**Kick-off: seven-axis collaborative arm for sanding**

A purchasing group of public transport operators is tendering robot arms for its body shops. Repaired bus and tram panels are sanded by hand there, and staff cannot keep up with the dust and the strain. We will offer a seven-axis collaborative robot arm, delivered with an electric orbital sander on a quick changer. Expected volume is 300 a year.

The tender asks for:

- Reach of 1,400 mm from the shoulder's bending axis to the tool face, with 10 kg at that face, in two-shift work.
- Total mass of 37 kg with sander, changer and tool cables, because depots move arms between stands by hand.
- All rolling axes turn one full turn each way. Shoulder and elbow bend at least 160 degrees one way and 60 the other.
- At least 140 degrees a second at the first two axes and 200 at the others, one axis at a time under load.
- Return to a taught point within 0.2 mm.
- Work beside people to ISO/TS 15066. An operator can lead the arm by hand. If power fails, every axis holds its load.
- Protection to IP54, in sanding dust, at 5 to 40 °C.

Interfaces that are already fixed:

- Existing stands have four M10 threads on a 132 mm square.
- The tool face follows ISO 9409-1-50-4-M6.
- A separate cabinet supplies 48 V DC, at most 1,200 W.
- The tool end powers three accessories at 24 V through M8 sockets.
- The sander has its own supply and two cables, 5.4 and 4.7 mm thick. Depots must be able to change them without opening the arm.

Depot electricians will repair the arms themselves. They must be able to replace any joint's electronics with hand tools and without cutting a wire.

**Design reasoning**

**1. What the stretched arm asks of each axis**

The worst static case is the arm held level with 10 kg at the tool face. Own weights are estimates. Turning elbow and wrist sideways can add about 4 N m more at J2 and J3.

- J2, shoulder: 10 x 9.81 x 1.40 = 137 N m, plus about 160 N m of arm, makes 297 N m.
- J3 and J4, upper arm roll and elbow: J3 has the longer lever, 48 + 603 + 112 = 763 mm with the elbow bent square. 98 N x 0.763 m = 75 N m, plus about 52 N m of arm, makes about 127 N m.
- J5 to J7, wrist: the tool face can lie 118 and 112 mm off J5, so 163 mm away. That gives 16 N m, and about 21 N m with the wrist's weight.
- J1 is vertical and carries no weight in torque, but its bearing takes about 350 N m of tilting.

**2. Three joint sizes**

One size throughout fails at one end or the other. The elbow's gear, rated 178 N m, cannot hold the shoulder, and the shoulder's joint is 156 mm across, far too heavy for a wrist. Seven sizes would multiply the spares. I use large for J1 and J2, medium for J3 and J4, and small for J5 to J7.

All have hollow strain wave gears of 101 to 1, frameless motors and crossed roller output bearings. Motor torque is counted at 70 percent gear efficiency. The drives' nominal ratings of 320 N m (large) and 31 N m (small) need about 74 percent, so I don't rely on them.

| N m | Large | Medium | Small |
|---|---|---|---|
| Asked | 297 | 127 | 21 |
| Gear, rated | 345 | 178 | 31 |
| Motor x 101 x 0.7 | 304 | 141 | 30 |
| Brake x 101 | 505 | 202 | 50 |
| Bearing, static tilting (load x half its pitch circle) | 3,100 | 828 | 342 |

A size 25 gear, rated 87 N m, would be overloaded at the elbow. Size 32 carries it, but its catalogue circular spline is 110 mm across before any bearing or wall. I order that spline as the inner ring of a thin output bearing, which keeps the barrel at 108 mm. The bearing's outer ring has no room for screws, so a ring nut clamps it.

**3. Links that fold past each other**

J2 to J4 is 685 mm, J4 to J6 is 603 mm, and the tool face is 112 mm further. The forearm runs 84 mm beside the upper arm. That alone is not enough: the tubes are 98 and 80 mm thick and need 89 mm between centres. So the elbow pivot also stands 48 mm ahead of both tubes. At full fold their centres are then √(84² + 96²) = 128 mm apart. The price is an uneven range, -70 to 180 degrees.

The upper arm tube is 98 x 90 mm. At 297 N m its stress would be only 11 MPa, so stiffness decides. Under a mean of about 210 N m it bends 0.8 mrad over 362 mm, which lowers the tool by about 0.9 mm. This sag repeats with the load.

**4. Holding, measuring and feeling**

Each rotor has a spring-applied brake that closes without power. Each drive board reads two magnetic rings, one on the rotor and one turned by the output through the cable tube. The second ring sees the gear's wind-up, which a motor encoder alone would miss. Contact torque is estimated from motor current and the difference between the two encoders. Separate torque sensors would measure it better, but add length and mass to every joint.

**5. Joints between links**

- The outputs of J1, J3, J5 and J6 carry the next link like a sleeve, with radial screws and four dowels. Holes for the dowels are reamed through both pieces together, so there is no play.
- At J2, J4 and J7 the neighbouring link is screwed to the output's face. At J2 and J4 a steel ring under the heads protects the cast floor.
- Rubber bands cover the radial screws.

**6. Wires inside, sander cables outside**

The wrist's lined bore is 7 mm. The sander's cables are 5.4 and 4.7 mm thick, so they cannot pass side by side. They run outside in a textile sleeve, which also lets a depot change them.

No strap grips the sleeve. It slides through five eyes and two flat wraps, and spare length hangs about 340 mm below the mounting face behind the foot. This needs a free edge on the stand.

The arm's own power, CAN and stop wires run from board to board. On the rolling axes they lie loose between two ties, 153 to 256 mm apart. A full turn is therefore 1,410 to 2,350 degrees a metre, which asks for fine-stranded PTFE wire and a life test. Fuses of 12, 5 and 1 A stand where the wire gets thinner.

**7. Materials and processes at 300 a year**

- Foot, shoulder housing, both roots, elbow housing and two wrist housings: A356, sand-cast and machined. Milling these hollow, curved shapes from solid wastes most of the block, and permanent dies are hard to justify at this volume. The process asks for cores held at both ends, blended necks and 2 mm of stock on machined faces.
- Barrels, link tubes, caps, head and tool flange: 6061-T6, turned, because they are round.
- Motor cases, output flanges and ring nuts: 7075-T6, turned, for their highly loaded threads.
- Rotor shafts: stainless 420, turned and ground at bearing seats.
- Bearing covers, clamp rings and foot lid: laser-cut plate.
- Cable holders and anchors: printed PA12.
- Bought: gear sets with output bearings, motors, brakes, ball bearings, seals, pole rings, connectors, changer and sander.

**8. Assembly**

1. Bond the stator into its case. Build the rotor in its end shield and guide both into the case, then add brake, flexspline, wave generator and drive board.
2. Slide this motor into its housing. Fit output bearing, circular spline, the ring nut at J3 and J4, seal and output flange. Push the output encoder on from behind.
3. Build J1 on the foot. Build J2 to J7 as units on the bench.
4. Join the links from the foot outward, dowels before screws, and tie each harness with its axis at mid travel.
5. Wire the J3 and J5 units while they stand 170 mm out of their tubes, then slide them in. A service loop coils behind them.
6. Fit head, tool board, ports, caps and lid. Bolt the arm down, calibrate it, then mount sander and sleeve.

For service, boards come out behind their joints, under a cap or lid. At J3 and J5 the barrel is drawn out. J1's lid is in the sole, so the arm must leave its stand. For J3 and J5 it must leave it too, or a heavy part of the arm would hang free. Two people hold the arm while a third takes out its bolts, and they lay it on a bench before any joint is opened.

**9. Check against the brief**

- Volume, 300 a year: processes chosen for it; not costed.
- Reach: met, 685 + 603 + 112 = 1,400 mm.
- 10 kg in two shifts: to be tested. J2's motor has only 1 to 2 percent in hand by estimate, and a load centred beyond the tool face must be lighter. A lighter arm has to widen that margin, or J2 needs a stronger motor. Gear and bearing life over two shifts is still to be calculated.
- Mass, 37 kg: missed. The estimate is about 42 kg, 14 percent over, before 0.5 kg of wire. Large gears and cast housings are the reason. About 5.5 kg must come off: a medium joint at J1, which carries no weight in torque, and thinner castings have to be worked out, and may cost stiffness. The medium bearing's 828 N m must also be checked against hard stops, when J2's drive can tilt it with up to 730 N m.
- Rolling range: met by the joints, ±360 degrees. With the sleeve fitted, to be tested; full turns of three rolling axes together may use up its spare length. What they wind up has to be worked out, and the sleeve lengthened to suit.
- Bending range: to be tested. The joints give -70 to 180 degrees, but not in every pose. At full fold the wrist can meet the shoulder unless J3 and J5 are first turned clear. Near the ends of travel the sleeve also bends tightly and wears, so those poses stay out of work cycles until its straps and wraps are rearranged. We must still ask the group whether a full fold only with J3 and J5 turned clear is enough.
- Speed: to be tested under load. Motor speeds give 163 and 225 degrees a second. J2 lifting its full load at 140 takes 297 x 2.44 / 0.7 = 1,040 W at the motor's shaft, and the open brakes take 53 W. That leaves only about 110 W of the supply for the motor's losses and the electronics. These must be added up before release; if they need more, the arm's weight on J2 has to fall.
- Repeatability, 0.2 mm: to be tested.
- ISO/TS 15066 and hand guiding: a button and the torque estimate are provided; to be tested. At the large motor's 163 degrees a second the stretched arm's tool moves at 2.84 x 1.40 = 4.0 m/s, faster still when axes move together, and the estimate reacts only after the blow. So the controller keeps monitored limits on speed and force near people. It starts with 0.25 m/s anywhere on the arm, a sixteenth of that speed, and contact measurements set the final values; sanding may slow down. The risk assessment must also settle how people are kept off the running disc, and whether hand guiding needs an enabling switch instead of the plain button.
- Holding without power: met by brake rating, at least 1.5 times the load.
- IP54 and 5 to 40 °C: seals at every joint and cap; to be tested. J2's motor margin needs a calculation at both temperatures, for stiff grease in the cold and poor cooling in the heat.
- Stand and tool face: met for the bolts, with four 11 mm holes on 132 mm and the standard 50 mm bolt circle. The sleeve's spare length also needs the stand to end close behind the foot, which must be checked on the existing stands.
- Supply and accessories: met for voltage and ports, with 48 V in and three M8 ports at 24 V, 0.6 A together. Whether 1,200 W is enough stays open, as under speed.
- Sander cables: met, they never enter the arm.
- Board exchange: to be tested. No wire is cut, but some contacts must be taken out of their plugs.

The model that follows still shows the heavy arm. We won't release it until the limits near people are proven. The weight also has to come down to your 37 kg before release.

design.py (build123d, millimetres) builds the pieces and their assembly, and ends with product, the parts list, where each made piece names the folder of its shop programs. Its other words: bodies: what moves as one, the first standing still; joins: how the copies of a body hold; joints: a tree, each at 0 in the pose drawn; after: joints that move first; holds_by: the pair that keeps a setting, or hand, or load; stops: copies that meet at the end of a range; couples: gears, screws, belts and cables; order: each copy with the way it comes from, and how far; show: about six seconds of the product at work; stands: false if it is held, hung or bolted down; mounted: what a wall, door or bench holds; yearly: how many are made in a year; spec: the ratings, loads, sizes and flows of such a product; drives: what moves each axis; tools: tool points with their payload; unit: two parts of one bought reducer or screw; harnesses: wires and cables with their ends, holds and runs, cut to length. Part 1 of 4:

FILE: design.py
"""Seven-axis collaborative arm, 1400 mm reach, 10 kg payload, with an orbital sander."""
import math
from bisect import bisect
from collections import defaultdict
from itertools import accumulate
from types import SimpleNamespace as Sizes

from build123d import *


# ================================================================ axes
TABLE = 18  # the mounting face, above the tips of the foot's bolts
SHOULDER_HEIGHT = 348  # J2 above the mounting face
SHOULDER_CRANK = 62  # J2 ahead of J1 and of the upper arm's centre line
SHOULDER_SIDE = 135  # upper arm beside J1
UPPER_ARM = 685  # J2 to J4, along the tube
ELBOW_CRANK = 48  # J4 ahead of both tubes' centre lines
ELBOW_SIDE = 84  # forearm beside the upper arm
FOREARM = 603  # J4 to J6, along the tube
WRIST_SIDE = 118  # J7 beside J5
WRIST_DROP = 112  # J6 to the tool face
POSE = (4, 70, -50, 118)
TOOL_TURN = -41
ROLL_RANGE, BEND_RANGE = (-360, 360), (-70, 180)
FOLD_CLEAR = {"J3": 180, "J5": -45}
RATIO = 101  # a fixed cup of 200 teeth in an output ring of 202

# ================================================================ fits
GAP = 0.5  # between two links that turn on each other
PLAY = 0.04  # off a spigot in its H7 bore
WIDE_PLAY = 0.1  # the same, over 100 across
TIGHT = 0.02  # dowels in their reamed holes
SNUG = 0.02  # off the ground pilots that centre a gear set, and off the driving flats
K5 = 0.01  # over a ball bearing's bore
PRESS = 0.03  # over a cable tube's seat
SHRINK = 0.06  # over the bore of the large rotor's hub; 60 K of warming take 0.03 of it
NIP = 0.1  # a clamped bearing stands proud of its seat
FLAT = 0.45  # depth of the rotor shafts' driving flats
BOND = 0.05  # glue gap on a diameter
LEAD = 0.5  # lead-in chamfers
SINK = 0.3  # countersunk heads below a round face
STOCK = 2  # left on castings for machining
PRINT = 22  # length of the cores' prints
BAND_T, BAND_WALL = 1.5, 2.3  # depth of the rubber bands' seats, and the bands' wall
CORD, SQUEEZED = 1.5, 1.2  # O-rings, free and fitted
NOSE_RING = Sizes(cord=2, squeezed=1.7, groove=2.5, land=2.5, lead=0.7)  # the greased O-rings that turn at J2 and J4
PITCH = {3: 0.5, 4: 0.7, 5: 0.8, 6: 1, 8: 1.25, 10: 1.5}
CLEAR = {3: 3.4, 4: 4.5, 5: 5.5, 6: 6.6, 8: 9, 10: 11}
HEAD_D = {3: 5.5, 4: 7, 5: 8.5, 6: 10, 8: 13, 10: 16}  # ISO 4762
KEY = {3: 2.5, 4: 3, 5: 4, 6: 5, 8: 6, 10: 8}

# ================================================================ the three joint sizes
# A joint lies along Z, with z = 0 at its housing's mouth and the output toward +z. Screws are (thread, length, count, circle).
# Ball bearings and the neck's seal are (bore, outside, width). The gear sets are high-torque cup sets, ordered with a hollow wave generator and these hole patterns;
# their torques are rated, highest average and repeated peak. The gear maker supplies each with its output bearing, whose raceway lies behind the inner ring's threads
# and 2 mm or more from the outer ring's holes. Brakes, output seals and the 76 x 25 motor are bought to these sizes. Each ring of screws that carries a joint's torque
# by friction holds three times the drive's rated torque. A brake holds 1.4 times the stretched arm with its payload or more, and slips below its gear's peak torque.
# clamp: thickness of the steel ring under the face flange's screws. masts: how far the ties on the axis are raised, behind the joint and over its output.
# ring: a pole ring's outside, the radius of its sensor, and the width of its poles. spring: the wave spring's strip and free height.
# The medium set has the standard size 32 cup and wave generator. Its circular spline is ordered as the inner ring of a thin output bearing, as flat gear units have it;
# the output flange is centred on its pilot and holds it round. The outer ring has no holes: a ring nut clamps it onto the motor case.
LARGE = Sizes(
    name="Large", outside=156, bore=126, seal=(152, 8), band=16, case=124, web=10, shield=9, tube=(21.5, 19), shaft_bore=25, board=120, board_flats=99, posts=(94, 25), leads=(102, 11), feeds=3,
    gear=Sizes(size=40, d=135, wide=17, pilot=(110, 4), pitch=101.6, cup=46, boss=64, boss_bore=36, boss_t=10, hub=22, grams=(850, 320, 440), torques=(345, 484, 738)),
    cross=Sizes(bore=105, d=151, wide=13.5, pitch=124, roller=6, head=132, drop=10.5, grams=(730, 555), kilonewtons=50),
    motor=Sizes(d=115, stack=25, wind=6.5, gap_d=87, bore=72, rim=2.8, slots=24, poles=28, grams=(549, 370, 367), torque=4.3, rpm=2750),
    brake=Sizes(d=84, long=18, seat=35, torque=5, watts=12, grams=480), front=(30, 42, 7), neck=(35, 42, 4), rear=(40, 52, 7), tail=(30, 37, 4), ring=(44.5, 18.5, 2), flange=(142, 15.5, 50, 24),
    dowel=(6, 20), mount=(4, 30, 20, 143), spline=(6, 30, 12, 120), cup=(6, 20, 16, 54), rim=(5, 16, 12), face=(8, 30, 8, 88), clamp=5, clamp_ring=(70, 102), trunk=6.6, tongue=44, masts=(0, 85), spring=(0.5, 3))
MEDIUM = Sizes(
    name="Medium", outside=108, bore=88, seal=(103, 4), band=13, case=86, web=7, shield=9, tube=(13.5, 11), shaft_bore=16, board=84, board_flats=84, posts=(66, 17), leads=(68, 7.5), feeds=2,
    gear=Sizes(size=32, d=96, wide=14, pilot=(94, 2), pitch=81.3, cup=40, boss=52, boss_bore=24, boss_t=5, hub=18, grams=(340, 165, 230), torques=(178, 281, 433)),
    cross=Sizes(bore=84, d=100, wide=10, pitch=92, roller=3, drop=1, grams=75, kilonewtons=18),
    motor=Sizes(d=76, stack=25, wind=5, gap_d=54, bore=40, rim=2, slots=18, poles=20, grams=(277, 155, 200), torque=2, rpm=3800),
    brake=Sizes(d=58, long=13, seat=22, torque=2, watts=7, grams=195), front=(20, 32, 7), neck=(22, 28, 4), rear=(25, 37, 7), tail=(20, 27, 4), ring=(34, 13.5, 1.5), flange=(97, 11.5, 38, 20),
    dowel=(4, 12), mount=(3, 20, 18, 92), spline=(3, 10, 16, 89), cup=(5, 12, 14, 43), rim=(4, 12, 16), face=(5, 20, 10, 56), clamp=4, clamp_ring=(44, 66), trunk=5, tongue=33, masts=(0, 22), spring=(0.4, 2.2))
SMALL = Sizes(
    name="Small", outside=80, bore=62.5, seal=(76, 4), band=10, case=60, web=13, shield=7, tube=(10.5, 8), shaft_bore=12, board=61, board_flats=61, posts=(48, 20), leads=(47, 5.5), feeds=1,
    gear=Sizes(size=17, d=60, wide=6.5, pilot=(48, 2.5), pitch=43.2, cup=28, boss=31, boss_bore=18, boss_t=4, hub=11, grams=(75, 28, 38), torques=(31, 51, 70)),
    cross=Sizes(bore=45, d=75, wide=8, pitch=57, roller=3, head=61, drop=7, grams=(125, 110), kilonewtons=12),
    motor=Sizes(d=50, stack=14, wind=4, gap_d=35, bore=26, rim=1.6, slots=18, poles=20, grams=(69, 43, 49), torque=0.42, rpm=3800),
    brake=Sizes(d=40, long=13, seat=16, torque=0.5, watts=5, grams=85), front=(15, 24, 5), neck=(17, 23, 3), rear=(17, 26, 5), tail=(15, 21, 4), ring=(29, 11.25, 1.28), flange=(70, 9, 29, 16),
    dowel=(3, 8), mount=(3, 20, 6, 69), spline=(3, 14, 8, 54), cup=(3, 10, 12, 25), rim=(3, 8, 8), face=(4, 10, 6, 39), clamp=0, trunk=3.6, tongue=26.5, masts=(18, 7.5), spring=(0.3, 1.8))
SPLINE_TOP = 2  # the circular spline's front face
CASE_FLANGE, CASE_PILOT = 5, 1.5  # the motor case's flange, and how far the output bearing enters it
MEDIUM_CASE = Sizes(flange=18, sunk=6, land=12)  # its flange runs back to the cup's floor, over sunk screws; the length of the housing's narrow bore behind it, round their threads
RING_NUT = Sizes(thread=102, pitch=1, bore=97, high=8, relief=3, notches=6, notch=(6, 2))  # tightened to 200 N m with a castellated socket, on low-strength thread locker
SPRING = 1.2  # room for the wave spring ahead of the front bearing
COVER_T = 2  # the cover that clamps the rear bearing
BOARD_T = 1.6
BRAKE_PLATE = 1.5  # the brake's friction plate, which the board's standoffs clamp
RING_OFF, RING_T = 1.3, 1.5  # a pole ring off the board, over a sensor 0.9 high, and its thickness
BRIDGE = Sizes(post=7, t=5, arm=7)  # over the board; it carries the bearing of the output's pole ring
TOLERANCE_RING = Sizes(wide=5, wave=0.5, strip=0.15, sprung=0.08, land=0.3)  # in the encoder hub, whose bore is wider than the cable tube by land
LINER_WALL = 0.5
HOLDER = Sizes(t=2.5, bar=4, post=3, high=8, tie=4.7)  # the cable holder's plate, its bars and posts, and the level of their ties
MAST = Sizes(wall=2, arc=150, tall=80)  # the shell that raises a post; the tall ones stand in the link tubes, behind J3 and J5
DRAW_OUT = 170  # how far the J3 and J5 barrels come out of their tubes with every wire tied and plugged
HEAT_BLOCK = Sizes(start=24, leg=44, end=54, wide=18, beside=16, shelf=5, pad=1.5)  # under the large board's half bridges
POST_START, MOTOR_LEADS, BRAKE_LEADS = 60, 120, 240  # degrees round a joint; the trunk passes the board at 0
for j in (LARGE, MEDIUM, SMALL):  # levels along each joint
    j.z_spline = SPLINE_TOP - j.gear.wide
    j.z_cross = j.z_spline - j.cross.drop
    j.z_case = j.z_cross - j.cross.wide
    j.z_seat = j.z_case - (MEDIUM_CASE.flange if j is MEDIUM else CASE_FLANGE)
    j.z_mount = j.z_case - MEDIUM_CASE.sunk if j is MEDIUM else j.z_cross
    j.z_boss = SPLINE_TOP - j.gear.cup
    j.z_stack = j.z_boss - j.web - 1 - j.motor.wind
    j.z_shield = j.z_stack - j.motor.stack - max(j.motor.wind + 2, 7)
    j.z_rear = j.z_shield + NIP - j.rear[2]
    j.z_brake = j.z_shield - j.shield
    j.z_board = j.z_brake - BRAKE_PLATE - j.posts[1]
    j.z_ring = j.z_board - BOARD_T - RING_OFF
    j.z_bridge = j.z_board - BOARD_T - BRIDGE.post
    j.z_hub = j.z_bridge - j.tail[2] - 0.3
    j.board_at = Pos(0, 0, j.z_board) * Rot(0, 0, MOTOR_LEADS) * Rot(180, 0, 0)
    j.z_rim = (j.flange[1] + SPLINE_TOP) / 2
    j.shield_d = j.case - 5
    j.floor = j.face[1] - j.clamp - j.flange[1] + SPLINE_TOP + 1.5  # wall that is screwed to a face flange

# ================================================================ outer sizes
FOOT = Sizes(side=160, corner=14, plate=22, height=110, bolts=132, scoop=(36, 37.6), scoop_at=82, room=140, hatch=122, lid_ring=124, lid=146, lid_t=3, pad=77, sockets=(45, 75), joint=(6, 30, 10, 140))
BASE_TOP = 204
J3_BARREL, J5_BARREL = 92, 56  # lengths in view
WAIST = 1.2  # off a barrel's diameter between its collars
COVER_BAND, SPIGOT = 28, 25  # band over a tube's screws, and the spigot under it
DOT_D, DOT_T = 25, 1
CAP_EDGE = 4.5
# A knuckle is a drum on a cranked neck. The neck rises along Z from its end face; the drum lies along Y at (crank, rise).
# seam: the drum's open end; crown: the top of its dome; sag, edge: the dome's height and edge radius; nose: how far it reaches into its partner.
# waist: the neck's back and front as (x, z), then its two sides in y; wrap: degrees round the drum that it covers, back and front.
SHOULDER = Sizes(joint=LARGE, socket=LARGE, spigot=0, nose=40, hand=1, crank=SHOULDER_CRANK, rise=SHOULDER_HEIGHT - BASE_TOP - GAP, drum=164, seam=78, crown=76, sag=15, edge=8,
                 neck=LARGE.outside, throat=134, bulge=30, waist=((-36, 66), (69, 48), -63, 42), wrap=(-104, 12), blend=14, wall=6, cap=(110, 102, 62, 129), band=10)
ARM_ROOT = Sizes(joint=LARGE, socket=None, spigot=108, nose=-SHOULDER.nose, hand=1, crank=SHOULDER_CRANK, rise=120, drum=164, seam=SHOULDER_SIDE - SHOULDER.seam - GAP, crown=62, sag=12, edge=8,
                 neck=120, throat=94, bulge=22, waist=((-28, 62), (58, 26), -52, 40), wrap=(-92, 4), blend=8, wall=6, cap=(126, 104, 113, 90), band=0)
ELBOW = Sizes(joint=MEDIUM, socket=None, spigot=75, nose=49, hand=-1, crank=ELBOW_CRANK, rise=88, drum=115, seam=52, crown=48, sag=11, edge=2,
              neck=86, throat=63, bulge=12, waist=((-20, 36), (42, 20), -33, 36), wrap=(-92, 10), blend=11, wall=5, cap=(106, 86, 94, -43), band=4)
ELBOW_ROOT = Sizes(joint=MEDIUM, socket=MEDIUM, spigot=0, nose=-ELBOW.nose, hand=-1, crank=ELBOW_CRANK, rise=110, drum=115, seam=ELBOW_SIDE - ELBOW.seam - GAP, crown=57, sag=11, edge=2,
                   neck=MEDIUM.outside, throat=89, bulge=24, waist=((-22, 48), (53, 40), -42, 22), wrap=(-96, 20), blend=7, wall=5, cap=(*ELBOW.cap[:3], 60), band=0)
SEAM_EDGE = 0.8  # chamfer round a root's mouth
WRIST = Sizes(d=SMALL.outside, mouth=58, branch=WRIST_SIDE - 58 - GAP, room=70, blend=13, flare_from=14, flare=99, rim=73, crown=87, thread=88)
# Tube ends are (outside, socket, screw thread, screw length, count of screws and dowels).
UPPER_TUBE = Sizes(d=98, bore=90, long=UPPER_ARM - ARM_ROOT.rise - ELBOW_ROOT.rise - GAP - J3_BARREL, ends=((ARM_ROOT.neck, ARM_ROOT.spigot, 5, 10, 12), (MEDIUM.outside, 97, 4, 8, 12)))
FORE_TUBE = Sizes(d=80, bore=72, long=FOREARM - ELBOW.rise - WRIST.branch - GAP - J5_BARREL, ends=((ELBOW.neck, ELBOW.spigot, 4, 8, 12), (82, 73, 3, 8, 12)))
# The head, in the levels of J7. Tool face to ISO 9409-1-50-4-M6; clock: the angle of its dowel hole from the middle port.
HEAD = Sizes(face=WRIST_DROP - WRIST.mouth, seam=37, back=38.5, boss_h=6, bore=62, band=4, ports=17, port_angles=(-22.5, 0, 22.5), spot=38.5,
             boss=63, recess=31.5, pcd=50, clock=-22.5, screws=(5, 16, 4, 70), notch=4.5, board=54, posts=44)
INSERT = Sizes(m=6, d=8, long=8, sunk=0.3)  # thin-walled steel thread inserts in the tool face, of one pitch inside and out
SANDER = Sizes(changer=(71, 14), body=(78, 74), skirt=(98, 94), pad=(127, 109), socket=(47, 15))  # diameter or offset, and level below the tool face
DISC_T = 0.8  # the sanding disc
SLEEVE = Sizes(bore=22, bight=325, span=200)  # the textile sleeve round the sander's cables; depth and span of its spare length behind the stand
STRAP_LOOP, STRAP = 36, (20, 2)  # the eye in which the sleeve slides; a strap's width and thickness
EYE_THROAT = 27  # the eye's lining is rounded, so that the sleeve is drawn over no edge
# The flat wraps on the two tubes, from strap to strap: (along the tube, degrees round it, distance from its axis, width).
UPPER_WRAP = ((135, -47, 67, 48), (195, -38, 68, 58), (260, -33, 69, 58), (335, -30, 70, 48))
FORE_WRAP = ((290, 15, 62, 46), (325, -15, 63, 55), (360, -51, 62, 55), (392, -77, 61, 46))
WRAP_T, WRAP_DEPTH = 1.2, 32
BUCKLE = Sizes(wire=1.6, off=16)  # a strap's steel loop, and how far from the sleeve it sits

UP = (Align.CENTER, Align.CENTER, Align.MIN)
DOWN = (Align.CENTER, Align.CENTER, Align.MAX)
FLIP = Rot(180, 0, 0)
ROUND = [2 * math.pi * k / 32 for k in range(32)]


# ================================================================ features
def polar(r, angle, z=0):
    return (r * math.cos(math.radians(angle)), r * math.sin(math.radians(angle)), z)


def outline(points):
    """A closed half section from (diameter, z) corners, as (diameter, z, point on the arc that leads there).
    A third figure is a chamfer at that corner or, if negative, a radius; ("arc", d, z) is a point on an arc to the next corner."""
    path, via = [], None
    for k, p in enumerate(points):
        if p[0] == "arc":
            via = p[1:]
            continue
        if len(p) == 2:
            path.append((*p, via))
        else:
            here = Vector(p[0] / 2, p[1])
            a, b = ((Vector(q[0] / 2, q[1]) - here).normalized() for q in (points[k - 1], points[(k + 1) % len(points)]))
            half = math.radians(a.get_angle(b)) / 2
            leg = p[2] if p[2] > 0 else -p[2] / math.tan(half)
            start, end, mid = here + a * leg, here + b * leg, here - (a + b).normalized() * p[2] * (1 / math.sin(half) - 1)
            path += [(2 * start.X, start.Y, None), (2 * end.X, end.Y, (2 * mid.X, mid.Y) if p[2] < 0 else None)]
        via = None
    return path


def half_section(points):
    path = outline(points)
    with BuildSketch(Plane.XZ) as section:
        with BuildLine():
            for (d0, z0, _), (d1, z1, via) in zip(path, path[1:] + path[:1]):
                if via:
                    ThreePointArc((d0 / 2, z0), (via[0] / 2, via[1]), (d1 / 2, z1))
                else:
                    Line((d0 / 2, z0), (d1 / 2, z1))
        make_face()
    return section.sketch


def sliding(bore):
    return bore - (WIDE_PLAY if bore > 100 else PLAY)


def ring_section(bore, d, z0, z1):
    return [(bore, z0), (d, z0), (d, z1), (bore, z1)]


def on_circle(count, circle, z, start=0, turn=Location()):
    return [Pos(*polar(circle / 2, start + 360 * k / count, z)) * turn for k in range(count)]


def on_rim(count, d, z, start=0):
    """Places round a cylinder, with Z pointing outward."""
    return [Rot(0, 0, start + 360 * k / count) * Pos(d / 2, 0, z) * Rot(0, 90, 45) for k in range(count)]


def holes(name, kind, d, depth, places, blind=False, sunk=0, pitch=None, paired=False):
    """A pattern of holes along -Z of each place. kind: plain, ream, tap, counterbore or countersink; for the last three d is the thread."""
    pitch = pitch or PITCH.get(d)
    hole = Sizes(name=name, kind=kind, d=d, depth=depth, places=places, blind=blind, sunk=sunk, pitch=pitch, paired=paired, drill=d, deep=depth)
    if kind == "tap":
        hole.drill, hole.deep = round(d - pitch + 0.001, 1), depth + 2 * pitch
    elif kind in ("counterbore", "countersink"):
        hole.drill, hole.head = CLEAR[d], HEAD_D[d] + 0.5 if kind == "counterbore" else 2.24 * d + 2 * sunk
    return hole


def drill(patterns):
    """Cuts hole patterns from the part that is being built."""
    for h in patterns:
        with Locations(*h.places):
            if h.kind == "counterbore":
                CounterBoreHole(h.drill / 2, h.head / 2, h.sunk, h.depth)
            elif h.kind == "countersink":
                CounterSinkHole(h.drill / 2, h.head / 2, h.depth, 90)
            else:
                Cylinder(h.d / 2, h.depth, align=DOWN, mode=Mode.SUBTRACT)
            if h.kind == "tap" and h.blind:
                Cylinder(h.drill / 2, h.deep, align=DOWN, mode=Mode.SUBTRACT)


def moved(frame, patterns):
    return [Sizes(**{**vars(h), "places": [frame * p for p in h.places]}) for h in patterns]


def pinned(places):
    """A ring of radial fasteners: the places of its screws, and of the four dowels that clock the link and take its moments without play."""
    step = len(places) // 4
    return [p for k, p in enumerate(places) if k % step], places[::step]


def dowel_holes(m, depth, places, blind=False):
    """Sleeve and spigot have pilot holes only, until they are screwed together on their butt faces. Each hole is then drilled and reamed through both at once,
    so that its dowel is tight in both. The two are numbered, washed and kept as a pair."""
    return holes("link dowels", "ream", m + 1 - TIGHT, depth, places, blind, paired=True)


def sleeve_holes(m, wall, places):
    screws, dowels = pinned(places)
    return [holes("link screws", "countersink", m, wall, screws, sunk=SINK), dowel_holes(m, wall, dowels)]


def spigot_holes(m, depth, places, blind=False):
    screws, dowels = pinned(places)
    return [holes("link screws", "tap", m, depth, screws, blind), dowel_holes(m, depth, dowels, blind)]


def turned(points, patterns=()):
    with BuildPart() as piece:
        revolve(half_section(points), Axis.Z)
        drill(patterns)
    return piece.part


def saddle(loops, centre):
    """A neck that runs from the flat first loop to the last one, just under a drum's skin, and rounds off the loops between. It is closed toward the drum's centre."""
    for _ in range(5):
        cuts = [[p + (q - p) * t for p, q in zip(a, b)] for a, b in zip(loops, loops[1:]) for t in (0.25, 0.75)]
        loops = [loops[0], *cuts[1:-1], loops[-1]]
    run = [0, *accumulate(sum((q - p).length for p, q in zip(a, b)) for a, b in zip(loops, loops[1:]))]
    spots = [(min(bisect(run, s), len(run) - 1), s) for s in (run[-1] * k / 13 for k in range(14))]
    loops = [[p + (q - p) * ((s - run[i - 1]) / (run[i] - run[i - 1])) for p, q in zip(loops[i - 1], loops[i])] for i, s in spots]
    wires = [Wire([Edge.make_spline(loop, periodic=True, parameters=list(range(len(loop) + 1)))]) for loop in loops]
    faces = [Face(wires[0]), *Shell.make_loft(wires).faces(), *Shell.make_loft([wires[-1], Vertex(*centre)], ruled=True).faces()]
    return Solid(Shell(faces)).fix()


# ================================================================ joint pieces that are made
def inner_ring(bearing):
    return bearing[0] + 0.32 * (bearing[1] - bearing[0])


def abutment(bearing):
    """A shoulder that touches the inner ring only."""
    return math.floor(2 * inner_ring(bearing) - 0.5) / 2


def nut_relief():
    """Its diameter, and the levels of its two walls; the output bearing's face lies between them."""
    return RING_NUT.thread + 0.4, MEDIUM.z_cross + RING_NUT.relief / 2, MEDIUM.z_cross - RING_NUT.relief / 2


def mouth_section(j):
    """Seal seat, bearing seat and shoulder of every housing, from the mouth inward. The medium ones have the ring nut's M102 x 1 thread, and their bearing seat centres the motor case too."""
    seal = [(j.seal[0], 0, 0.3), (j.seal[0], -j.seal[1])]
    if j is MEDIUM:
        t, (relief, high, low), narrow, end = RING_NUT.thread, nut_relief(), j.case + GAP, j.z_seat - MEDIUM_CASE.land
        return [*seal, (t, -j.seal[1]), (t, high), (relief, high), (relief, low), (j.cross.d, low, LEAD), (j.cross.d, j.z_seat), (narrow, j.z_seat, 0.3), (narrow, end), (j.bore, end)]
    return [*seal, (j.cross.d, -j.seal[1]), (j.cross.d, j.z_seat), (j.bore, j.z_seat)]


def ring_nut_section():
    n, low = RING_NUT, MEDIUM.z_cross
    return [(n.bore, low), (n.thread, low, 0.7), (n.thread, low + n.high, 0.7), (n.bore, low + n.high)]


def make_ring_nut():
    """Clamps the medium output bearing's outer ring onto the motor case, whose own screws take the gear's torque.
    It is aluminium, so that it grows with its housing and stays tight in a warm joint; its thread is anodised against galling."""
    n, (wide, deep) = RING_NUT, RING_NUT.notch
    with BuildPart() as nut:
        revolve(half_section(ring_nut_section()), Axis.Z)
        with Locations((0, 0, MEDIUM.z_cross + n.high)), PolarLocations(n.bore / 2, n.notches):
            Box(2 * wide, wide, deep, align=DOWN, mode=Mode.SUBTRACT)
    return nut.part


def mount_screws(j, z):
    return on_circle(*j.mount[2:], z, 90)


def mouth_holes(j):
    m, long, *_ = j.mount
    return [holes("joint screws", "tap", m, long - (j.z_mount - j.z_seat) + 1, mount_screws(j, j.z_seat), blind=True)]


def motor_case_section(j):
    """The output bearing and the flexspline each have a recess in its front, and its flange is free in the housing; the medium one's flange shares the bearing's seat instead."""
    web, seat, ledge, pilot = j.z_boss - j.web, j.motor.d + BOND, j.motor.d - 2 * j.motor.rim + 2, j.z_case - CASE_PILOT - 0.2
    if j is MEDIUM:
        flange, chamber, mouth = sliding(j.cross.d), j.cross.bore, [(j.cross.bore, j.z_case, 0.3)]
    else:
        flange, chamber, mouth = j.cross.d - 0.4, j.case - 6, [(j.case - 6, pilot), (j.cross.head, pilot), (j.cross.head, j.z_case, 0.3)]
    return [(flange, j.z_case, LEAD), (flange, j.z_seat, LEAD), (j.case, j.z_seat), (j.case, j.z_brake, LEAD), (j.shield_d, j.z_brake, LEAD),
            (j.shield_d, j.z_shield), (seat, j.z_shield, LEAD), (seat, j.z_stack), (ledge, j.z_stack), (ledge, web), (j.neck[1], web, 0.3), (j.neck[1], web + j.neck[2]),
            (j.gear.boss_bore, web + j.neck[2]), (j.gear.boss_bore, j.z_boss), (j.gear.boss, j.z_boss), (j.gear.boss, j.z_boss + 1.5, 0.3), (chamber, j.z_boss + 1.5), *mouth]


def shield_screws(j, d):
    return on_rim(3, d, j.z_shield - j.shield / 2 + 0.7, 30)


def motor_case_holes(j):
    deep, m = min(j.cup[1] - j.gear.boss_t + 1, j.web), j.mount[0]
    return [holes("joint screws", *(("counterbore", m) if j is MEDIUM else ("plain", CLEAR[m])), j.z_case - j.z_seat, mount_screws(j, j.z_case), sunk=j.z_case - j.z_mount),
            holes("flexspline screws", "tap", j.cup[0], deep, on_circle(*j.cup[2:], j.z_boss), blind=deep < j.web),
            holes("shield screws", "countersink", 3, 3.5, shield_screws(j, j.case), sunk=0.1)]


def make_motor_case(j):
    return turned(motor_case_section(j), motor_case_holes(j))


def shield_section(j):
    lip = j.rear[1] - 4
    return [(j.rear[1], j.z_shield, LEAD), (j.shield_d - PLAY, j.z_shield, LEAD), (j.shield_d - PLAY, j.z_brake, LEAD), (lip, j.z_brake), (lip, j.z_rear), (j.rear[1], j.z_rear)]


def cover_screws(j, z):
    return on_circle(3, j.rear[1] + 7, z, 0, FLIP)


HEAT_BLOCK_AT = [LARGE.board_at * Pos(0, side * HEAT_BLOCK.beside, -HEAT_BLOCK.pad) for side in (-1, 1)]
HEAT_BLOCK.high = LARGE.z_brake - LARGE.z_board - HEAT_BLOCK.pad


def heat_block_holes():
    return [holes("screws", "counterbore", 3, HEAT_BLOCK.high, [Pos((HEAT_BLOCK.leg + HEAT_BLOCK.end) / 2, side * HEAT_BLOCK.wide / 4) for side in (-1, 1)], sunk=6)]


def make_heat_block():
    """It stands on the end shield and reaches over the brake, to take the heat of a row of transistors."""
    b = HEAT_BLOCK
    with BuildPart() as block:
        with BuildSketch(Plane.XZ):
            Polygon((b.start, 0), (b.start, -b.shelf), (b.leg, -b.shelf), (b.leg, -b.high), (b.end, -b.high), (b.end, 0), align=None)
        extrude(amount=b.wide / 2, both=True)
        drill(heat_block_holes())
    return block.part


def shield_holes(j):
    blocks = [at * p * Pos(0, 0, -HEAT_BLOCK.high) for at in HEAT_BLOCK_AT for p in heat_block_holes()[0].places]
    return [holes("cover screws", "countersink", 3, j.shield, cover_screws(j, j.z_brake), sunk=1.2),
            holes("standoffs", "tap", 3, j.shield, on_circle(3, j.posts[0], j.z_shield, POST_START)),
            holes("motor leads", "plain", j.leads[1], j.shield, on_circle(1, j.leads[0], j.z_shield, MOTOR_LEADS)),
            holes("shield screws", "tap", 3, 6.5, shield_screws(j, j.shield_d), blind=True),
            *([holes("heat block screws", "tap", 3, j.shield, blocks)] if j is LARGE else [])]


def make_shield(j):
    return turned(shield_section(j), shield_holes(j))


def cover_section(j):
    return ring_section(j.rear[1] - 4, j.rear[1] + 14, j.z_shield + NIP, j.z_shield + NIP + COVER_T)


def cover_holes(j):
    return [holes("cover screws", "tap", 3, COVER_T, cover_screws(j, j.z_shield + NIP))]


def make_bearing_cover(j):
    """Clamps the rear bearing in the end shield, where it takes the wave generator's thrust both ways."""
    return turned(cover_section(j), cover_holes(j))


def cam_seat(j):
    return j.front[0] + 1


def magnet_seat(j):
    """The seat of the magnet ring and its shoulder."""
    start, end, d = j.z_stack + 2, j.z_stack - j.motor.stack - 2, j.motor.bore - BOND
    return [(d, start, LEAD), (d, end), (j.motor.bore + 3, end), (j.motor.bore + 3, end - 2)]


HUB_SEAT = LARGE.neck[0] + 2


def rotor_hub_section():
    seat = magnet_seat(LARGE)
    return [(HUB_SEAT, seat[0][1]), *seat, (HUB_SEAT, seat[-1][1], LEAD)]


def rotor_hub_holes():
    (_, start, _), *_, (_, end) = magnet_seat(LARGE)
    return [holes("lightening holes", "plain", 10, start - end, on_circle(10, 55, start))]


def make_rotor_hub():
    """Shrunk onto the large shaft, under its magnet ring."""
    return turned(rotor_hub_section(), rotor_hub_holes())


def rotor_shaft_section(j, to_grind=0):
    """Front bearing, wave generator, the seal's neck, magnet ring or its hub, rear bearing, brake hub, pole ring."""
    nose, hub, shoulder, tail = SPLINE_TOP + 1 + j.front[2], SPLINE_TOP - j.gear.hub, j.z_rear + j.rear[2], j.z_board + RING_OFF - 0.3
    front, cam, neck, rear = (d + to_grind for d in (j.front[0] + K5, cam_seat(j) - SNUG, j.neck[0], j.rear[0] + K5))
    brake, ring, seat = j.brake.seat - BOND, j.tail[0] - BOND, magnet_seat(j)
    start, end = seat[0][1], seat[-1][1]
    if j is LARGE:
        seat = [(HUB_SEAT + SHRINK + to_grind, start, LEAD), (HUB_SEAT + SHRINK + to_grind, end)]
    return [(j.shaft_bore, nose), (front, nose, LEAD), (front, SPLINE_TOP + 0.8), (cam, SPLINE_TOP + 0.3), (cam, hub), (neck - 0.4, hub), (neck, hub - 0.8), (neck, start), *seat,
            (abutment(j.rear), end), (abutment(j.rear), shoulder), (rear, shoulder), (rear, j.z_rear + 0.3, 0.3), (brake, j.z_rear + 0.3),
            (brake, tail + RING_T + 1, 0.3), (ring, tail + RING_T + 1), (ring, tail, 0.3), (j.shaft_bore, tail)]


def shaft_flats(j):
    """The flats that drive wave generator and brake hub: distance from the axis, the level of their shoulder, and where they run out."""
    return [(cam_seat(j) / 2 - FLAT, SPLINE_TOP - j.gear.hub, SPLINE_TOP + 1), (j.brake.seat / 2 - FLAT, j.z_rear - GAP, j.z_board + 3)]


def make_rotor_shaft(j):
    with BuildPart() as shaft:
        revolve(half_section(rotor_shaft_section(j)), Axis.Z)
        for x, shoulder, end in shaft_flats(j):
            with Locations((x + 1, 0, (shoulder + end) / 2)):
                Box(2, 12, abs(end - shoulder), mode=Mode.SUBTRACT)
    return shaft.part


def hub_flat(x, start, end):
    """Adds the flat in a hub's bore to the part that is being built."""
    with Locations((x + SNUG + 0.25, 0, (start + end) / 2)):
        Box(0.5, 2 * math.sqrt(x), abs(end - start))


def flange_section(j):
    d, top, boss, crown = j.flange
    floor, relief, recess = SPLINE_TOP + 1 + j.front[2] + SPRING, round(j.gear.pitch + 1.5), j.gear.pilot[0] if j is MEDIUM else j.gear.d
    return [(j.tube[1], crown, -0.8), (boss, crown, LEAD), (boss, top), (sliding(d), top, LEAD), (sliding(d), GAP, LEAD), (recess, GAP, 0.3), (recess, SPLINE_TOP), (relief, SPLINE_TOP),
            (relief, SPLINE_TOP + 1), (j.front[1], SPLINE_TOP + 1, LEAD), (j.front[1], floor), (j.tube[0], floor, 0.3), (j.tube[0], crown - 1.4), (j.tube[1], crown - 1.4)]


def spline_holes(j):
    m, _, count, circle = j.spline
    return holes("circular spline screws", "counterbore", m, j.flange[1] - SPLINE_TOP, on_circle(count, circle, j.flange[1]), sunk=m + 0.5)


def rim_screws(j, d):
    return on_rim(j.rim[2], d, j.z_rim, 180 / j.rim[2])


def face_screws(j, z):
    return on_circle(*j.face[2:], z, 180 / j.face[2])


def dowel_place(j, z, turn=Location()):
    return on_circle(1, j.face[3], z, 180, turn)


def anchor_frame(j):
    return Pos(0, 0, j.flange[1]) * Rot(0, 0, -90)


def anchor_screws(j, z=0):
    return on_circle(2, j.flange[2] + 12, z, 90)


def rim_flange_holes(j):
    wall, thick = (j.outside - j.flange[0]) / 2 - BAND_T - SINK, j.flange[1] - SPLINE_TOP - 1
    anchor = holes("anchor screws", "tap", 3, 7 if j is LARGE else thick, anchor_screws(j), blind=j is LARGE)
    return [spline_holes(j), *moved(anchor_frame(j), [anchor]), *spigot_holes(j.rim[0], round(j.rim[1] - wall + 1.5, 1), rim_screws(j, j.flange[0]), blind=True)]


def face_flange_holes(j):
    thick = j.flange[1] - SPLINE_TOP - 1
    return [spline_holes(j), holes("link screws", "tap", j.face[0], thick, face_screws(j, j.flange[1])), holes("dowel", "ream", j.dowel[0] - TIGHT, thick, dowel_place(j, j.flange[1]))]


def make_rim_flange(j):
    """The output of a joint whose next link slips over it and is held by radial screws and dowels."""
    return turned(flange_section(j), rim_flange_holes(j))


def make_face_flange(j):
    """The output of a joint whose next link is screwed to its face."""
    return turned(flange_section(j), face_flange_holes(j))


def socket_holes(j):
    return moved(Pos(0, 0, -GAP), sleeve_holes(j.rim[0], (j.outside - j.flange[0]) / 2, rim_screws(j, j.outside - 2 * BAND_T)))


def floor_holes(j):
    top = j.flange[1] + j.floor
    return [holes("link screws", "plain", CLEAR[j.face[0]], j.floor, face_screws(j, top)), holes("dowel", "ream", j.dowel[0] + 0.03, j.floor, dowel_place(j, top))]


def clamp_ring_holes(j):
    return [holes("link screws", "plain", CLEAR[j.face[0]], j.clamp, face_screws(j, j.clamp))]


def make_clamp_ring(j):
    """Spreads the preload of the screws at J2 and J4 over the cast floor, at about 100 MPa."""
    return turned(ring_section(*j.clamp_ring, 0, j.clamp), clamp_ring_holes(j))


def cable_tube_section(j, to_grind=0):
    d, end, lead = j.tube[0] + PRESS + to_grind, j.flange[3] - 1.4, 0.7 + to_grind / 2
    return [(j.tube[1], j.z_hub), (d, j.z_hub, lead), (d, end, lead - 0.4), (j.tube[1], end)]


def make_cable_tube(j):
    """Keeps the wires off the rotor, and brings the output's angle back to the board. It is pressed into the flange up to a shoulder; the encoder hub goes onto its far end at any angle."""
    return turned(cable_tube_section(j))


def liner_section(j):
    return ring_section(j.tube[1] - 2 * LINER_WALL, j.tube[1] - BOND, j.z_hub - 0.2, j.flange[3] + 0.2)


def make_liner(j):
    """Nylon tube, bonded into the cable tube and through the flange's lip, so that the twisting wires touch no metal."""
    return turned(liner_section(j))


def hub_groove(j):
    """Its diameter, and the levels of its two walls."""
    middle = (j.z_ring + j.z_hub) / 2
    return j.tube[0] + 2 * TOLERANCE_RING.wave, middle - TOLERANCE_RING.wide / 2, middle + TOLERANCE_RING.wide / 2


def encoder_hub_section(j):
    """Seat of the pole ring, the flange that backs it, seat of the bearing; in the bore, the groove for the tolerance ring."""
    d, back, bore, (groove, low, high) = j.tail[0], j.z_ring - RING_T, j.tube[0] + TOLERANCE_RING.land, hub_groove(j)
    return [(bore, j.z_ring, 0.8), (d - BOND, j.z_ring, 0.3), (d - BOND, back), (d + 7, back), (d + 7, j.z_bridge + 0.3), (abutment(j.tail), j.z_bridge + 0.3), (abutment(j.tail), j.z_bridge),
            (d + K5, j.z_bridge), (d + K5, j.z_hub, 0.3), (bore, j.z_hub, 0.3), (bore, low), (groove, low), (groove, high), (bore, high)]


def make_encoder_hub(j):
    return turned(encoder_hub_section(j))


def bridge_outline(j):
    with BuildSketch() as plate:
        Circle(j.tail[1] / 2 + 4)
        with PolarLocations(j.posts[0] / 4, 3, POST_START):
            SlotCenterToCenter(j.posts[0] / 2, BRIDGE.arm)
        fillet(plate.vertices().sort_by_distance((0, 0, 0)).filter_by(lambda v: abs(v.Y) > 1)[:6], 2)
        Circle(j.tail[1] / 2 - 1.25, mode=Mode.SUBTRACT)
    return plate.sketch


def holder_screws(j, z=0, turn=Location()):
    return on_circle(3, j.tail[1] + 9, z, POST_START, turn)


def bridge_holes(j):
    return [holes("screws", "plain", CLEAR[3], BRIDGE.t, on_circle(3, j.posts[0], j.z_bridge, POST_START)), holes("holder screws", "tap", 3, BRIDGE.t, holder_screws(j, j.z_bridge))]


def make_encoder_bridge(j):
    """The cable tube centres it, through hub and bearing, while its screws are tightened."""
    with BuildPart() as bridge:
        extrude(Pos(0, 0, j.z_bridge) * bridge_outline(j), amount=-BRIDGE.t)
        with Locations((0, 0, j.z_bridge)):
            CounterSinkHole(j.tail[1] / 2, j.tail[1] / 2 + 0.3, j.tail[2], 90)
        drill(bridge_holes(j))
    return bridge.part


def tie_post(place):
    """Adds a post to the part that is being built; its head keeps the tie on."""
    h = HOLDER
    for start, high, wide in ((0, h.high, h.bar), (h.high - 1.2, 1.2, h.bar + 2)):
        with BuildSketch(Plane(place).offset(start)) as post:
            RectangleRounded(h.post, wide, 1)
        extrude(post.sketch, amount=high)


def mast(j, foot, upright, rise):
    """Adds a shell on -X that tapers from the diameter foot to a post beside the axis."""
    neck, wall, t = j.trunk + HOLDER.post, 2 * MAST.wall, HOLDER.t
    section = [(foot, 0), (foot + wall, 0), (foot + wall, upright + t), (neck + wall, rise + t), (neck, rise + t), (neck, rise), (foot, upright)]
    revolve(Rot(0, 0, 180 - MAST.arc / 2) * half_section(section), Axis.Z, MAST.arc)


def make_cable_holder(j, rise):
    """It lies on the encoder bridge. The trunk that twists in the cable tube is tied to the post on the axis, which keeps it off the tube's mouth;
    the other one to the tongue along X or, in the wrist, to the post under its tip."""
    h, eye = HOLDER, j.tube[1] / 2 - 0.3
    with BuildPart() as holder:
        with BuildSketch():
            Circle(j.tail[1] / 2 + 1)
            with PolarLocations(j.tail[1] / 2 + 1.5, 3, POST_START):
                SlotCenterToCenter(6, 7)
            with Locations(*holder_screws(j)):
                Circle(CLEAR[3] / 2, mode=Mode.SUBTRACT)
            Rectangle(j.tongue, h.bar, align=(Align.MIN, Align.CENTER))
            with Locations((j.tongue - h.post / 2, 0)):
                Rectangle(h.post, h.bar + 2)
            Circle(eye, mode=Mode.SUBTRACT)
        extrude(amount=h.t)
        fillet(holder.edges().filter_by(GeomType.CIRCLE).filter_by(lambda edge: abs(edge.radius - eye) < 0.01), 1)
        if rise:
            mast(j, j.tail[1] - 3, h.t + 1, rise)
        else:
            with Locations((-j.trunk / 2 - h.post / 2, 0)):
                Box(eye, h.bar, h.t, align=(Align.MAX, Align.CENTER, Align.MIN))
        tie_post(Pos(-j.trunk / 2 - h.post / 2, 0, rise))
        if j is SMALL and rise < MAST.tall:
            tie_post(Pos(j.tongue - h.post / 2, 0) * FLIP)
    return holder.part


def make_cable_anchor(j):
    """It sits round a rim flange's boss and ties the trunk on the axis, so that the wires twist only where they are straight, and rest where they bend."""
    _, top, boss, crown = j.flange
    with BuildPart() as anchor:
        with BuildSketch():
            Circle(boss / 2 + 3)
            SlotCenterToCenter(2 * anchor_screws(j)[0].position.Y, 7, rotation=90)
            with Locations(*anchor_screws(j)):
                Circle(CLEAR[3] / 2, mode=Mode.SUBTRACT)
            Circle((boss + GAP) / 2, mode=Mode.SUBTRACT)
        extrude(amount=HOLDER.t)
        mast(j, boss + GAP, crown - top + GAP, j.masts[1])
        tie_post(Pos(-j.trunk / 2 - HOLDER.post / 2, 0, j.masts[1]))
    return anchor.part


def board_notches(j):
    """Angle and radius of the notches for the motor's leads, the trunk and the brake's leads, seen from the parts' side."""
    return [(0, j.leads[1] - 1.5)] + [(MOTOR_LEADS, 6), (MOTOR_LEADS - BRAKE_LEADS, 4)] * (j.board_flats == j.board)


def board_sockets(j):
    """J1: the trunk from the link; J2: the trunk through the cable tube; J3: motor; J4: brake; J5: the fused outlet for the next smaller joints."""
    return {"J1": polar(0.35 * j.board, 212), "J2": polar(0.35 * j.board, 92), "J3": polar(max(0.3 * j.board, 20), 0), "J4": polar(0.36 * j.board, 273), "J5": polar(0.33 * j.board, 246)}


def trunk_pins(feeds, plus="+48V"):
    return [plus] * feeds + ["CAN_H", "STOP_A"] + ["GND"] * feeds + ["CAN_L", "STOP_B"]


def outlet_pins(j):
    return trunk_pins(j.feeds - 1, "+48V_OUT")


TOOL_PINS = trunk_pins(1, "+48V_IN")
FUSES = {3: 25, 2: 12, 1: 5}  # amps, slow, ahead of a trunk with that many feeds
FEED_WIRE = {3: 16, 2: 18, 1: 20}  # AWG


def motor_pins(j):
    return list("UVW") * min(j.feeds, 2)


def port_pins(n):
    return ["+24V", f"IN{n}", "GND", f"OUT{n}"]


def board_eye(j):
    return j.tube[0] + 3.5


def make_drive_board(j):
    """With the bridge off, it comes out under the cap or lid behind its joint, at J2 edge first by its two flats; at J3 and J5 the barrel is drawn from its tube, on the trunk's service loop."""
    with BuildPart() as board:
        with BuildSketch():
            Circle(j.board / 2)
            if j.board_flats < j.board:
                Rectangle(2 * j.board, j.board_flats, mode=Mode.INTERSECT)
            Circle(board_eye(j) / 2, mode=Mode.SUBTRACT)
            with PolarLocations(j.posts[0] / 2, 3, POST_START):
                Circle(1.6, mode=Mode.SUBTRACT)
            for angle, r in board_notches(j):
                with Locations(polar(j.board / 2, angle)):
                    Circle(r, mode=Mode.SUBTRACT)
            if j is LARGE:  # pegs of the Mega-Fit socket
                with Locations(board_sockets(j)["J3"]), Locations((0, -3.2)), GridLocations(21.7, 0, 2, 1):
                    Circle(1.5, mode=Mode.SUBTRACT)
        extrude(amount=BOARD_T)
    return board.part


# ================================================================ joint pieces that are bought
def make_circular_spline(j):
    bore, d = j.gear.pitch + 0.2, j.gear.d - SNUG  # the fine teeth are drawn as smooth faces
    pilot, low = j.gear.pilot[0] - SNUG, j.z_spline - j.gear.pilot[1]
    return turned([(bore, SPLINE_TOP), (d, SPLINE_TOP, 0.3), (d, j.z_spline, LEAD), (pilot, j.z_spline), (pilot, low, 0.3), (bore, low)],
                  [holes("screws", "plain", CLEAR[j.spline[0]], j.gear.wide, on_circle(*j.spline[2:], SPLINE_TOP))])


def make_flexspline(j):
    g, floor, wall = j.gear, j.z_boss + 2.3, j.gear.pitch / 100
    return turned([(g.pitch - 2 * wall, SPLINE_TOP), (g.pitch - 0.1, SPLINE_TOP), (g.pitch - 0.1, floor, -3 * wall), (g.boss - SNUG, floor), (g.boss - SNUG, j.z_boss, LEAD), (g.boss_bore, j.z_boss),
                   (g.boss_bore, j.z_boss + g.boss_t), (g.boss, j.z_boss + g.boss_t), (g.boss, floor + wall), (g.pitch - 2 * wall, floor + wall, -2 * wall)],
                  [holes("screws", "plain", CLEAR[j.cup[0]], g.boss_t, on_circle(*j.cup[2:], j.z_boss + g.boss_t))])


def make_wave_generator(j):
    """Cam and thin ball bearing; the ellipse of a few tenths isn't drawn"""
    p, top, hub, collar = j.gear.pitch, SPLINE_TOP - 0.3, j.front[0] + 7, inner_ring(j.front) - 0.5
    middle = (top + j.z_spline) / 2
    with BuildPart() as cam:
        revolve(half_section([(cam_seat(j), SPLINE_TOP + 1), (collar, SPLINE_TOP + 1), (collar, top), (0.78 * p, top), (0.78 * p, middle), (0.9 * p, middle), (0.9 * p, top), (0.98 * p - 0.3, top),
                              (0.98 * p - 0.3, j.z_spline, LEAD), (hub, j.z_spline), (hub, SPLINE_TOP - j.gear.hub), (cam_seat(j), SPLINE_TOP - j.gear.hub, 0.15)]), Axis.Z)
        hub_flat(*shaft_flats(j)[0][:2], top)
        with Locations(*on_circle(23, 0.84 * p, middle + 0.01 * p)):
            Sphere(0.028 * p)
    return cam.part


def roller_track(j, d):
    middle, h = j.z_cross - j.cross.wide / 2, 0.7 * j.cross.roller
    return [(d, middle - h), (d + 2 * h, middle), (d, middle + h)]


def make_thin_outer(j):
    c = j.cross
    return turned([(c.pitch + 0.3, j.z_cross), (c.d - SNUG, j.z_cross, 0.3), (c.d - SNUG, j.z_case, 0.3), (c.pitch + 0.3, j.z_case), *roller_track(j, c.pitch + 0.3)])


def make_cross_outer(j):
    """Its spigot centres the motor case."""
    c, low, d = j.cross, j.z_case - CASE_PILOT, (j.cross.d + sliding(j.cross.d)) / 2
    return turned([(c.pitch + 0.3, j.z_cross), (d, j.z_cross, 0.3), (d, j.z_case, LEAD), (c.head - SNUG, j.z_case), (c.head - SNUG, low, 0.3), (c.pitch + 0.3, low), *roller_track(j, c.pitch + 0.3)],
                  [holes("screws", "plain", CLEAR[j.mount[0]], c.wide, mount_screws(j, j.z_cross))])


def cross_threads(j):
    (m, long, count, circle), face = j.spline, SPLINE_TOP if j is MEDIUM else j.z_spline
    return holes("screws", "plain", m, long - (j.flange[1] - m - 0.5 - face) + 1.5, on_circle(count, circle, face))

def make_spline_ring(j):
    """Circular spline and inner ring in one: pilot and threads, the seal's track round the teeth, and the raceway behind them. The teeth are drawn smooth and the rollers as one ridge"""
    g, c, low = j.gear, j.cross, j.z_case + GAP
    bore, pilot, step = g.pitch + 0.2, g.pilot[0] - SNUG, SPLINE_TOP - g.pilot[1]
    return turned([(bore, SPLINE_TOP), (pilot, SPLINE_TOP, 0.3), (pilot, step), (g.d, step, LEAD), (g.d, j.z_cross + GAP, LEAD), (c.pitch, j.z_cross + GAP), *roller_track(j, c.pitch)[::-1],
                   (c.pitch, low), (c.bore, low, LEAD), (c.bore, j.z_spline), (bore, j.z_spline, LEAD)], [cross_threads(j)])


def make_cross_inner(j):
    """Its head has the threads, and the recess that centres the circular spline. The rollers are drawn as one ridge on this ring"""
    c, low, (pilot, deep) = j.cross, j.z_case, j.gear.pilot
    return turned([(pilot, j.z_spline, 0.3), (pilot, j.z_spline - deep - 0.3), (c.bore, j.z_spline - deep - 0.3), (c.bore, low), (c.pitch, low), *roller_track(j, c.pitch),
                   (c.pitch, j.z_cross + GAP), (c.head, j.z_cross + GAP), (c.head, j.z_spline, LEAD)], [cross_threads(j)])


def make_stator_stack(j):
    m = j.motor
    with BuildPart() as stack:
        with BuildSketch(Plane.XY.offset(j.z_stack)):
            Circle(m.d / 2)
            Circle(m.gap_d / 2, mode=Mode.SUBTRACT)
            with PolarLocations(m.gap_d / 2, m.slots):
                Rectangle(2.4, 1.2, mode=Mode.SUBTRACT)
        extrude(amount=-m.stack)
        chamfer(stack.edges().filter_by(GeomType.CIRCLE).group_by(SortBy.RADIUS)[-1], 0.25)
    return stack.part


def make_stator_windings(j):
    m = j.motor
    with BuildPart() as windings:
        for root, tip in ((j.z_stack, j.z_stack + m.wind), (j.z_stack - m.stack, j.z_stack - m.stack - m.wind)):
            revolve(half_section([(m.gap_d + 2.6, root), (m.d - 2 * m.rim, root), (m.d - 2 * m.rim, tip, 1.2), (m.gap_d + 2.6, tip, 1.2)]), Axis.Z)
    return windings.part


def make_magnet_ring(j):
    m = j.motor
    with BuildPart() as rotor:
        with BuildSketch(Plane.XY.offset(j.z_stack + 2)):
            Circle(m.gap_d / 2 - 0.6)
            Circle(m.bore / 2, mode=Mode.SUBTRACT)
            with PolarLocations(m.gap_d / 2 - 0.6, m.poles):
                Rectangle(4, 0.5, mode=Mode.SUBTRACT)
        extrude(amount=-m.stack - 4)
        chamfer(rotor.edges().filter_by(GeomType.CIRCLE).group_by(SortBy.RADIUS)[0], LEAD)
    return rotor.part


def make_brake_body(j):
    """Friction plate with three ears, spacers, armature ring, and the magnet pot that holds coil and springs. Drawn open."""
    b, z = j.brake, j.z_brake
    with BuildPart() as body:
        with BuildSketch(Plane.XY.offset(z)):
            Circle(b.d / 2)
            with PolarLocations(j.posts[0] / 2 - 6, 3, POST_START):
                SlotCenterToCenter(12, 6.5)
            with PolarLocations(j.posts[0] / 2, 3, POST_START):
                Circle(CLEAR[3] / 2, mode=Mode.SUBTRACT)
            Circle(b.seat / 2 + 3.5, mode=Mode.SUBTRACT)
        extrude(amount=-BRAKE_PLATE)
        with Locations(*on_circle(3, b.d - 4, z - BRAKE_PLATE)):
            Cylinder(1.5, 3, align=DOWN)
        revolve(half_section([(b.seat + 7, z - 4), (b.d, z - 4), (b.d, z - 5.8), (b.d - 5, z - 5.8), (b.d - 5, z - 6), (b.d, z - 6), (b.d, z - b.long, LEAD), (b.seat + 7, z - b.long)]), Axis.Z)
    return body.part


def brake_splines(j, z, play=0):
    with BuildSketch(Plane.XY.offset(z)) as splines:
        Circle(j.brake.seat / 2 + 2.5 + play)
        with PolarLocations(j.brake.seat / 2 + 2.5, 12, 15):
            Rectangle(2 - 2 * play, 2.5 - 2 * play, mode=Mode.SUBTRACT)
    return splines.sketch


def make_brake_hub(j):
    """Splined, on the shaft's flat. Its collar holds the rear bearing's inner ring, and its end backs the rotor's pole ring."""
    d, collar, end = j.brake.seat, j.z_brake + GAP, j.z_board + RING_OFF + RING_T
    with BuildPart() as hub:
        extrude(brake_splines(j, end), amount=collar - end)
        with Locations((0, 0, j.z_rear)):
            Cylinder(abutment(j.rear) / 2, j.z_rear - collar, align=DOWN)
            CounterSinkHole(d / 2, d / 2 + 0.3, j.z_rear - end, 90)
        hub_flat(shaft_flats(j)[1][0], collar, collar - 12)
    return hub.part


def make_brake_disc(j):
    """Lined on both faces. It floats on the hub's splines, so that the armature pinches it against the friction plate."""
    back = j.z_brake - 3.8
    with BuildPart() as disc:
        revolve(half_section(ring_section(0, j.brake.d - 9, back, j.z_brake - BRAKE_PLATE - 0.2)), Axis.Z)
        extrude(brake_splines(j, back, PLAY), amount=3, mode=Mode.SUBTRACT)
    return disc.part


def make_pole_ring(j):
    """Master and nonius track on a steel back. Their fine poles' field dies away within the board, so each sensor reads only the ring on its own side."""
    return turned([(j.tail[0], 0), (j.ring[0], 0), (j.ring[0], RING_T), (j.tail[0], RING_T, 0.3)])


def make_gap_pad():
    """It is 2 thick when free."""
    b = HEAT_BLOCK
    with BuildPart() as pad:
        with Locations(((b.start + b.leg) / 2 + 1, 0)):
            Box(b.leg - b.start, b.wide, b.pad, align=UP)
    return pad.part


def make_neck_seal(j):
    """Keeps the gear's grease out of motor and brake. Its lip is drawn free; it runs on the rotor shaft."""
    lip, d, wide = j.neck[0] - 0.3, j.neck[1] + 0.1, j.neck[2]
    return turned([(d, 0), (d, wide, 0.3), (d - 1.8, wide), (d - 1.8, 0.9), (lip + 2.8, 0.9), (lip + 1.2, 0.85 * wide), (lip, 0.75 * wide), (lip + 1.8, 0)])


def make_seal(j):
    """Its lip is drawn free; it runs on the circular spline."""
    (d, wide), lip = j.seal, j.gear.d - 0.4
    return turned([(d + 0.1, 0), (d + 0.1, -wide, 0.3), (d - 2, -wide), (d - 2, -1), (lip + 5, -1), (lip + 2, -0.8 * wide), (lip, -0.7 * wide), (lip + 3, 0)])


def ball_track(size, d):
    middle = size[2] / 2
    return [(d, 0), (d, middle - 0.9), (d + 1.6, middle), (d, middle + 0.9), (d, size[2])]


def make_bearing_inner(size):
    """The balls are drawn as one ridge on this ring"""
    return turned([(size[0], 0, 0.3), *ball_track(size, inner_ring(size)), (size[0], size[2], 0.3)])


def make_bearing_outer(size):
    return turned([(size[1], 0, 0.3), *ball_track(size, inner_ring(size) + 0.1), (size[1], size[2], 0.3)])


def make_lead_bush(j):
    d = j.leads[1]
    return turned([(d - 0.8, -0.6, -0.3), (d + 1, -0.6), (d + 1, 0), (d - BOND, 0), (d - BOND, j.shield, 0.15), (d - 0.8, j.shield, 0.15)])


def make_tolerance_ring(j):
    """A split band whose waves, drawn free, press on the cable tube all round: it turns the hub without play, and no side load turns it."""
    r, (groove, low, _) = TOLERANCE_RING, hub_groove(j)
    waves, crest = 2 * round(groove / 2), j.tube[0] / 2 - r.sprung
    with BuildPart() as ring:
        with BuildSketch(Plane.XY.offset(low + 0.1)):
            Circle(groove / 2 + 1)
            Circle(groove / 2 - r.strip, mode=Mode.SUBTRACT)
            with PolarLocations(crest + 1, waves, 180 / waves):
                Circle(1)
            Circle(groove / 2, mode=Mode.INTERSECT)
            Rectangle(groove, 0.8, align=(Align.MIN, Align.CENTER), mode=Mode.SUBTRACT)
        extrude(amount=r.wide - 0.2)
    return ring.part


def make_wave_spring(j):
    """Drawn flat, as high as its room; its strip has three waves, and stands higher when free"""
    return turned(ring_section(j.front[1] - 5, j.front[1] - 0.6, 0, SPRING))


# ================================================================ foot, barrels and tubes
def foot_skin():
    with BuildPart() as skin:
        for z, corner in ((0, FOOT.corner), (28, FOOT.corner + 6), (55, 38), (82, 60), (FOOT.height, LARGE.outside / 2 - 0.2)):
            side = FOOT.side + (LARGE.outside - FOOT.side) * z / FOOT.height
            with BuildSketch(Plane.XY.offset(z)):
                RectangleRounded(side, side, corner)
        loft()
        with Locations((0, 0, FOOT.plate)), GridLocations(2 * FOOT.scoop_at, 2 * FOOT.scoop_at, 2, 2):
            Cone(*FOOT.scoop, FOOT.height - FOOT.plate, align=UP, mode=Mode.SUBTRACT)
    return skin.part


def foot_room():
    """All that the core forms, with the lug for the earth screw"""
    top, bore = FOOT.height + STOCK, LARGE.bore - 2 * STOCK
    with BuildPart() as room:
        revolve(half_section([(0, top), (bore, top), (bore, top - 19), (FOOT.room, top - 22, -2), (FOOT.room, LEDGE + 3, -4), (FOOT.hatch, LEDGE), (FOOT.hatch, -STOCK), (0, -STOCK)]), Axis.Z)
        with BuildSketch(Plane(EARTH_AT)):
            with Locations((4, 0)):
                SlotCenterToCenter(8, 12)
        extrude(amount=-EARTH_LUG, mode=Mode.SUBTRACT)
    return room.part


FOOT_PILOT = 150  # spigot under the J1 barrel
SOCKET_SCREWS, SOCKET_HOLE = 30, 20  # size 3A bulkhead housing
SOCKET_PAD = (44, 62)
SOCKET_AT = [Pos(FOOT.pad, 0, z) * Rot(0, 90, 0) for z in FOOT.sockets]
BOLT_AT = [Pos(x * FOOT.bolts / 2, y * FOOT.bolts / 2, 0) for x, y in ((1, 1), (-1, 1), (-1, -1), (1, -1))]
LID_SCREWS, LID_SEAT, LID_STEP = (4, 135), FOOT.lid_t + GAP, FOOT.lid_ring + 2 * CORD + 0.3
LEDGE, EARTH_LUG, EARTH_RING = 11, 7.5, 0.8  # top of the ledge round the hatch; thickness of the lug and of the ring terminal
EARTH_AT = Rot(0, 0, 70) * Pos(56, 0, LEDGE + 2.5)
BARREL_SCREWS_START = 180 / LARGE.mount[2]  # between the joint's own screws


def foot_holes():
    return [holes("mounting bolts", "plain", CLEAR[10], FOOT.plate, [p * FLIP for p in BOLT_AT]),
            holes("table dowels", "ream", 6, 8, on_circle(2, 160, 0, 32, FLIP), blind=True),
            holes("lid screws", "tap", 3, 6.5, on_circle(*LID_SCREWS, LID_SEAT, 45, FLIP), blind=True),
            holes("earth screw", "tap", 4, EARTH_LUG, [EARTH_AT * Pos(0, 0, -EARTH_LUG) * FLIP]),
            holes("barrel screws", "tap", FOOT.joint[0], 11.5, on_circle(*FOOT.joint[2:], FOOT.height - 2, BARREL_SCREWS_START), blind=True),
            holes("socket wires", "plain", SOCKET_HOLE, 14, SOCKET_AT),
            holes("socket screws", "tap", 3, 10, [p * Pos(0, s * SOCKET_SCREWS / 2) for p in SOCKET_AT for s in (-1, 1)])]


def lid_recess():
    d = FOOT.lid + 0.6
    return [(d, LID_SEAT), (d, LEAD), (d + 2 * LEAD, 0)]


def make_foot():
    with BuildPart() as foot:
        add(foot_skin())
        add(foot_room(), mode=Mode.SUBTRACT)
        add(turned([(0, LID_SEAT), *lid_recess(), (0, 0)]), mode=Mode.SUBTRACT)
        Cylinder(LID_STEP / 2, LID_SEAT + SQUEEZED, align=UP, mode=Mode.SUBTRACT)
        with Locations((0, 0, FOOT.height)):
            Cylinder(FOOT_PILOT / 2, 2, align=DOWN, mode=Mode.SUBTRACT)
            Cylinder(LARGE.bore / 2, 22, align=DOWN, mode=Mode.SUBTRACT)
        with BuildSketch(Plane.YZ.offset(FOOT.pad)):
            with Locations((0, sum(FOOT.sockets) / 2)):
                RectangleRounded(*SOCKET_PAD, 5)
        extrude(amount=5, mode=Mode.SUBTRACT)
        drill(foot_holes())
    return foot.part


def foot_lid_holes():
    return [holes("screws", "countersink", 3, FOOT.lid_t, on_circle(*LID_SCREWS, FOOT.lid_t, 45))]


def make_foot_lid():
    return turned(ring_section(0, FOOT.lid, 0, FOOT.lid_t), foot_lid_holes())


def waisted(d, start, end):
    """A barrel's outside from its mouth downward, with the shallow waist between its two collars."""
    return [(d, 0, 0.3), (d, -start), (d - WAIST, -start - 3), (d - WAIST, -end + 3), (d, -end)]


def base_barrel_section():
    j, long = LARGE, BASE_TOP - FOOT.height
    return [*mouth_section(j)[::-1], *waisted(j.outside, 18, long - 5), (j.outside, -long + 0.1, LEAD), (sliding(FOOT_PILOT), -long + 0.1), (sliding(FOOT_PILOT), -long - 2, LEAD), (j.bore, -long - 2, LEAD)]


def base_barrel_holes():
    m, long, count, circle = FOOT.joint
    thick = BASE_TOP - FOOT.height + 2 + LARGE.z_seat
    return [*mouth_holes(LARGE), holes("foot screws", "counterbore", m, thick, on_circle(count, circle, LARGE.z_seat, BARREL_SCREWS_START), sunk=thick - long + 10)]


def make_base_barrel():
    return turned(base_barrel_section(), base_barrel_holes())


RATING_PLATE = Sizes(top=34, high=42, arc=50, t=0.3)  # below the J1 barrel's mouth, over the sockets


def make_rating_plate():
    p, d = RATING_PLATE, LARGE.outside - WAIST
    with BuildPart() as plate:
        revolve(Rot(0, 0, -p.arc / 2) * half_section(ring_section(d, d + 2 * p.t, -p.top - p.high, -p.top)), Axis.Z, p.arc)
    return plate.part


def tube_screws(end, d, z):
    return on_rim(end[4], d, z, 180 / end[4])
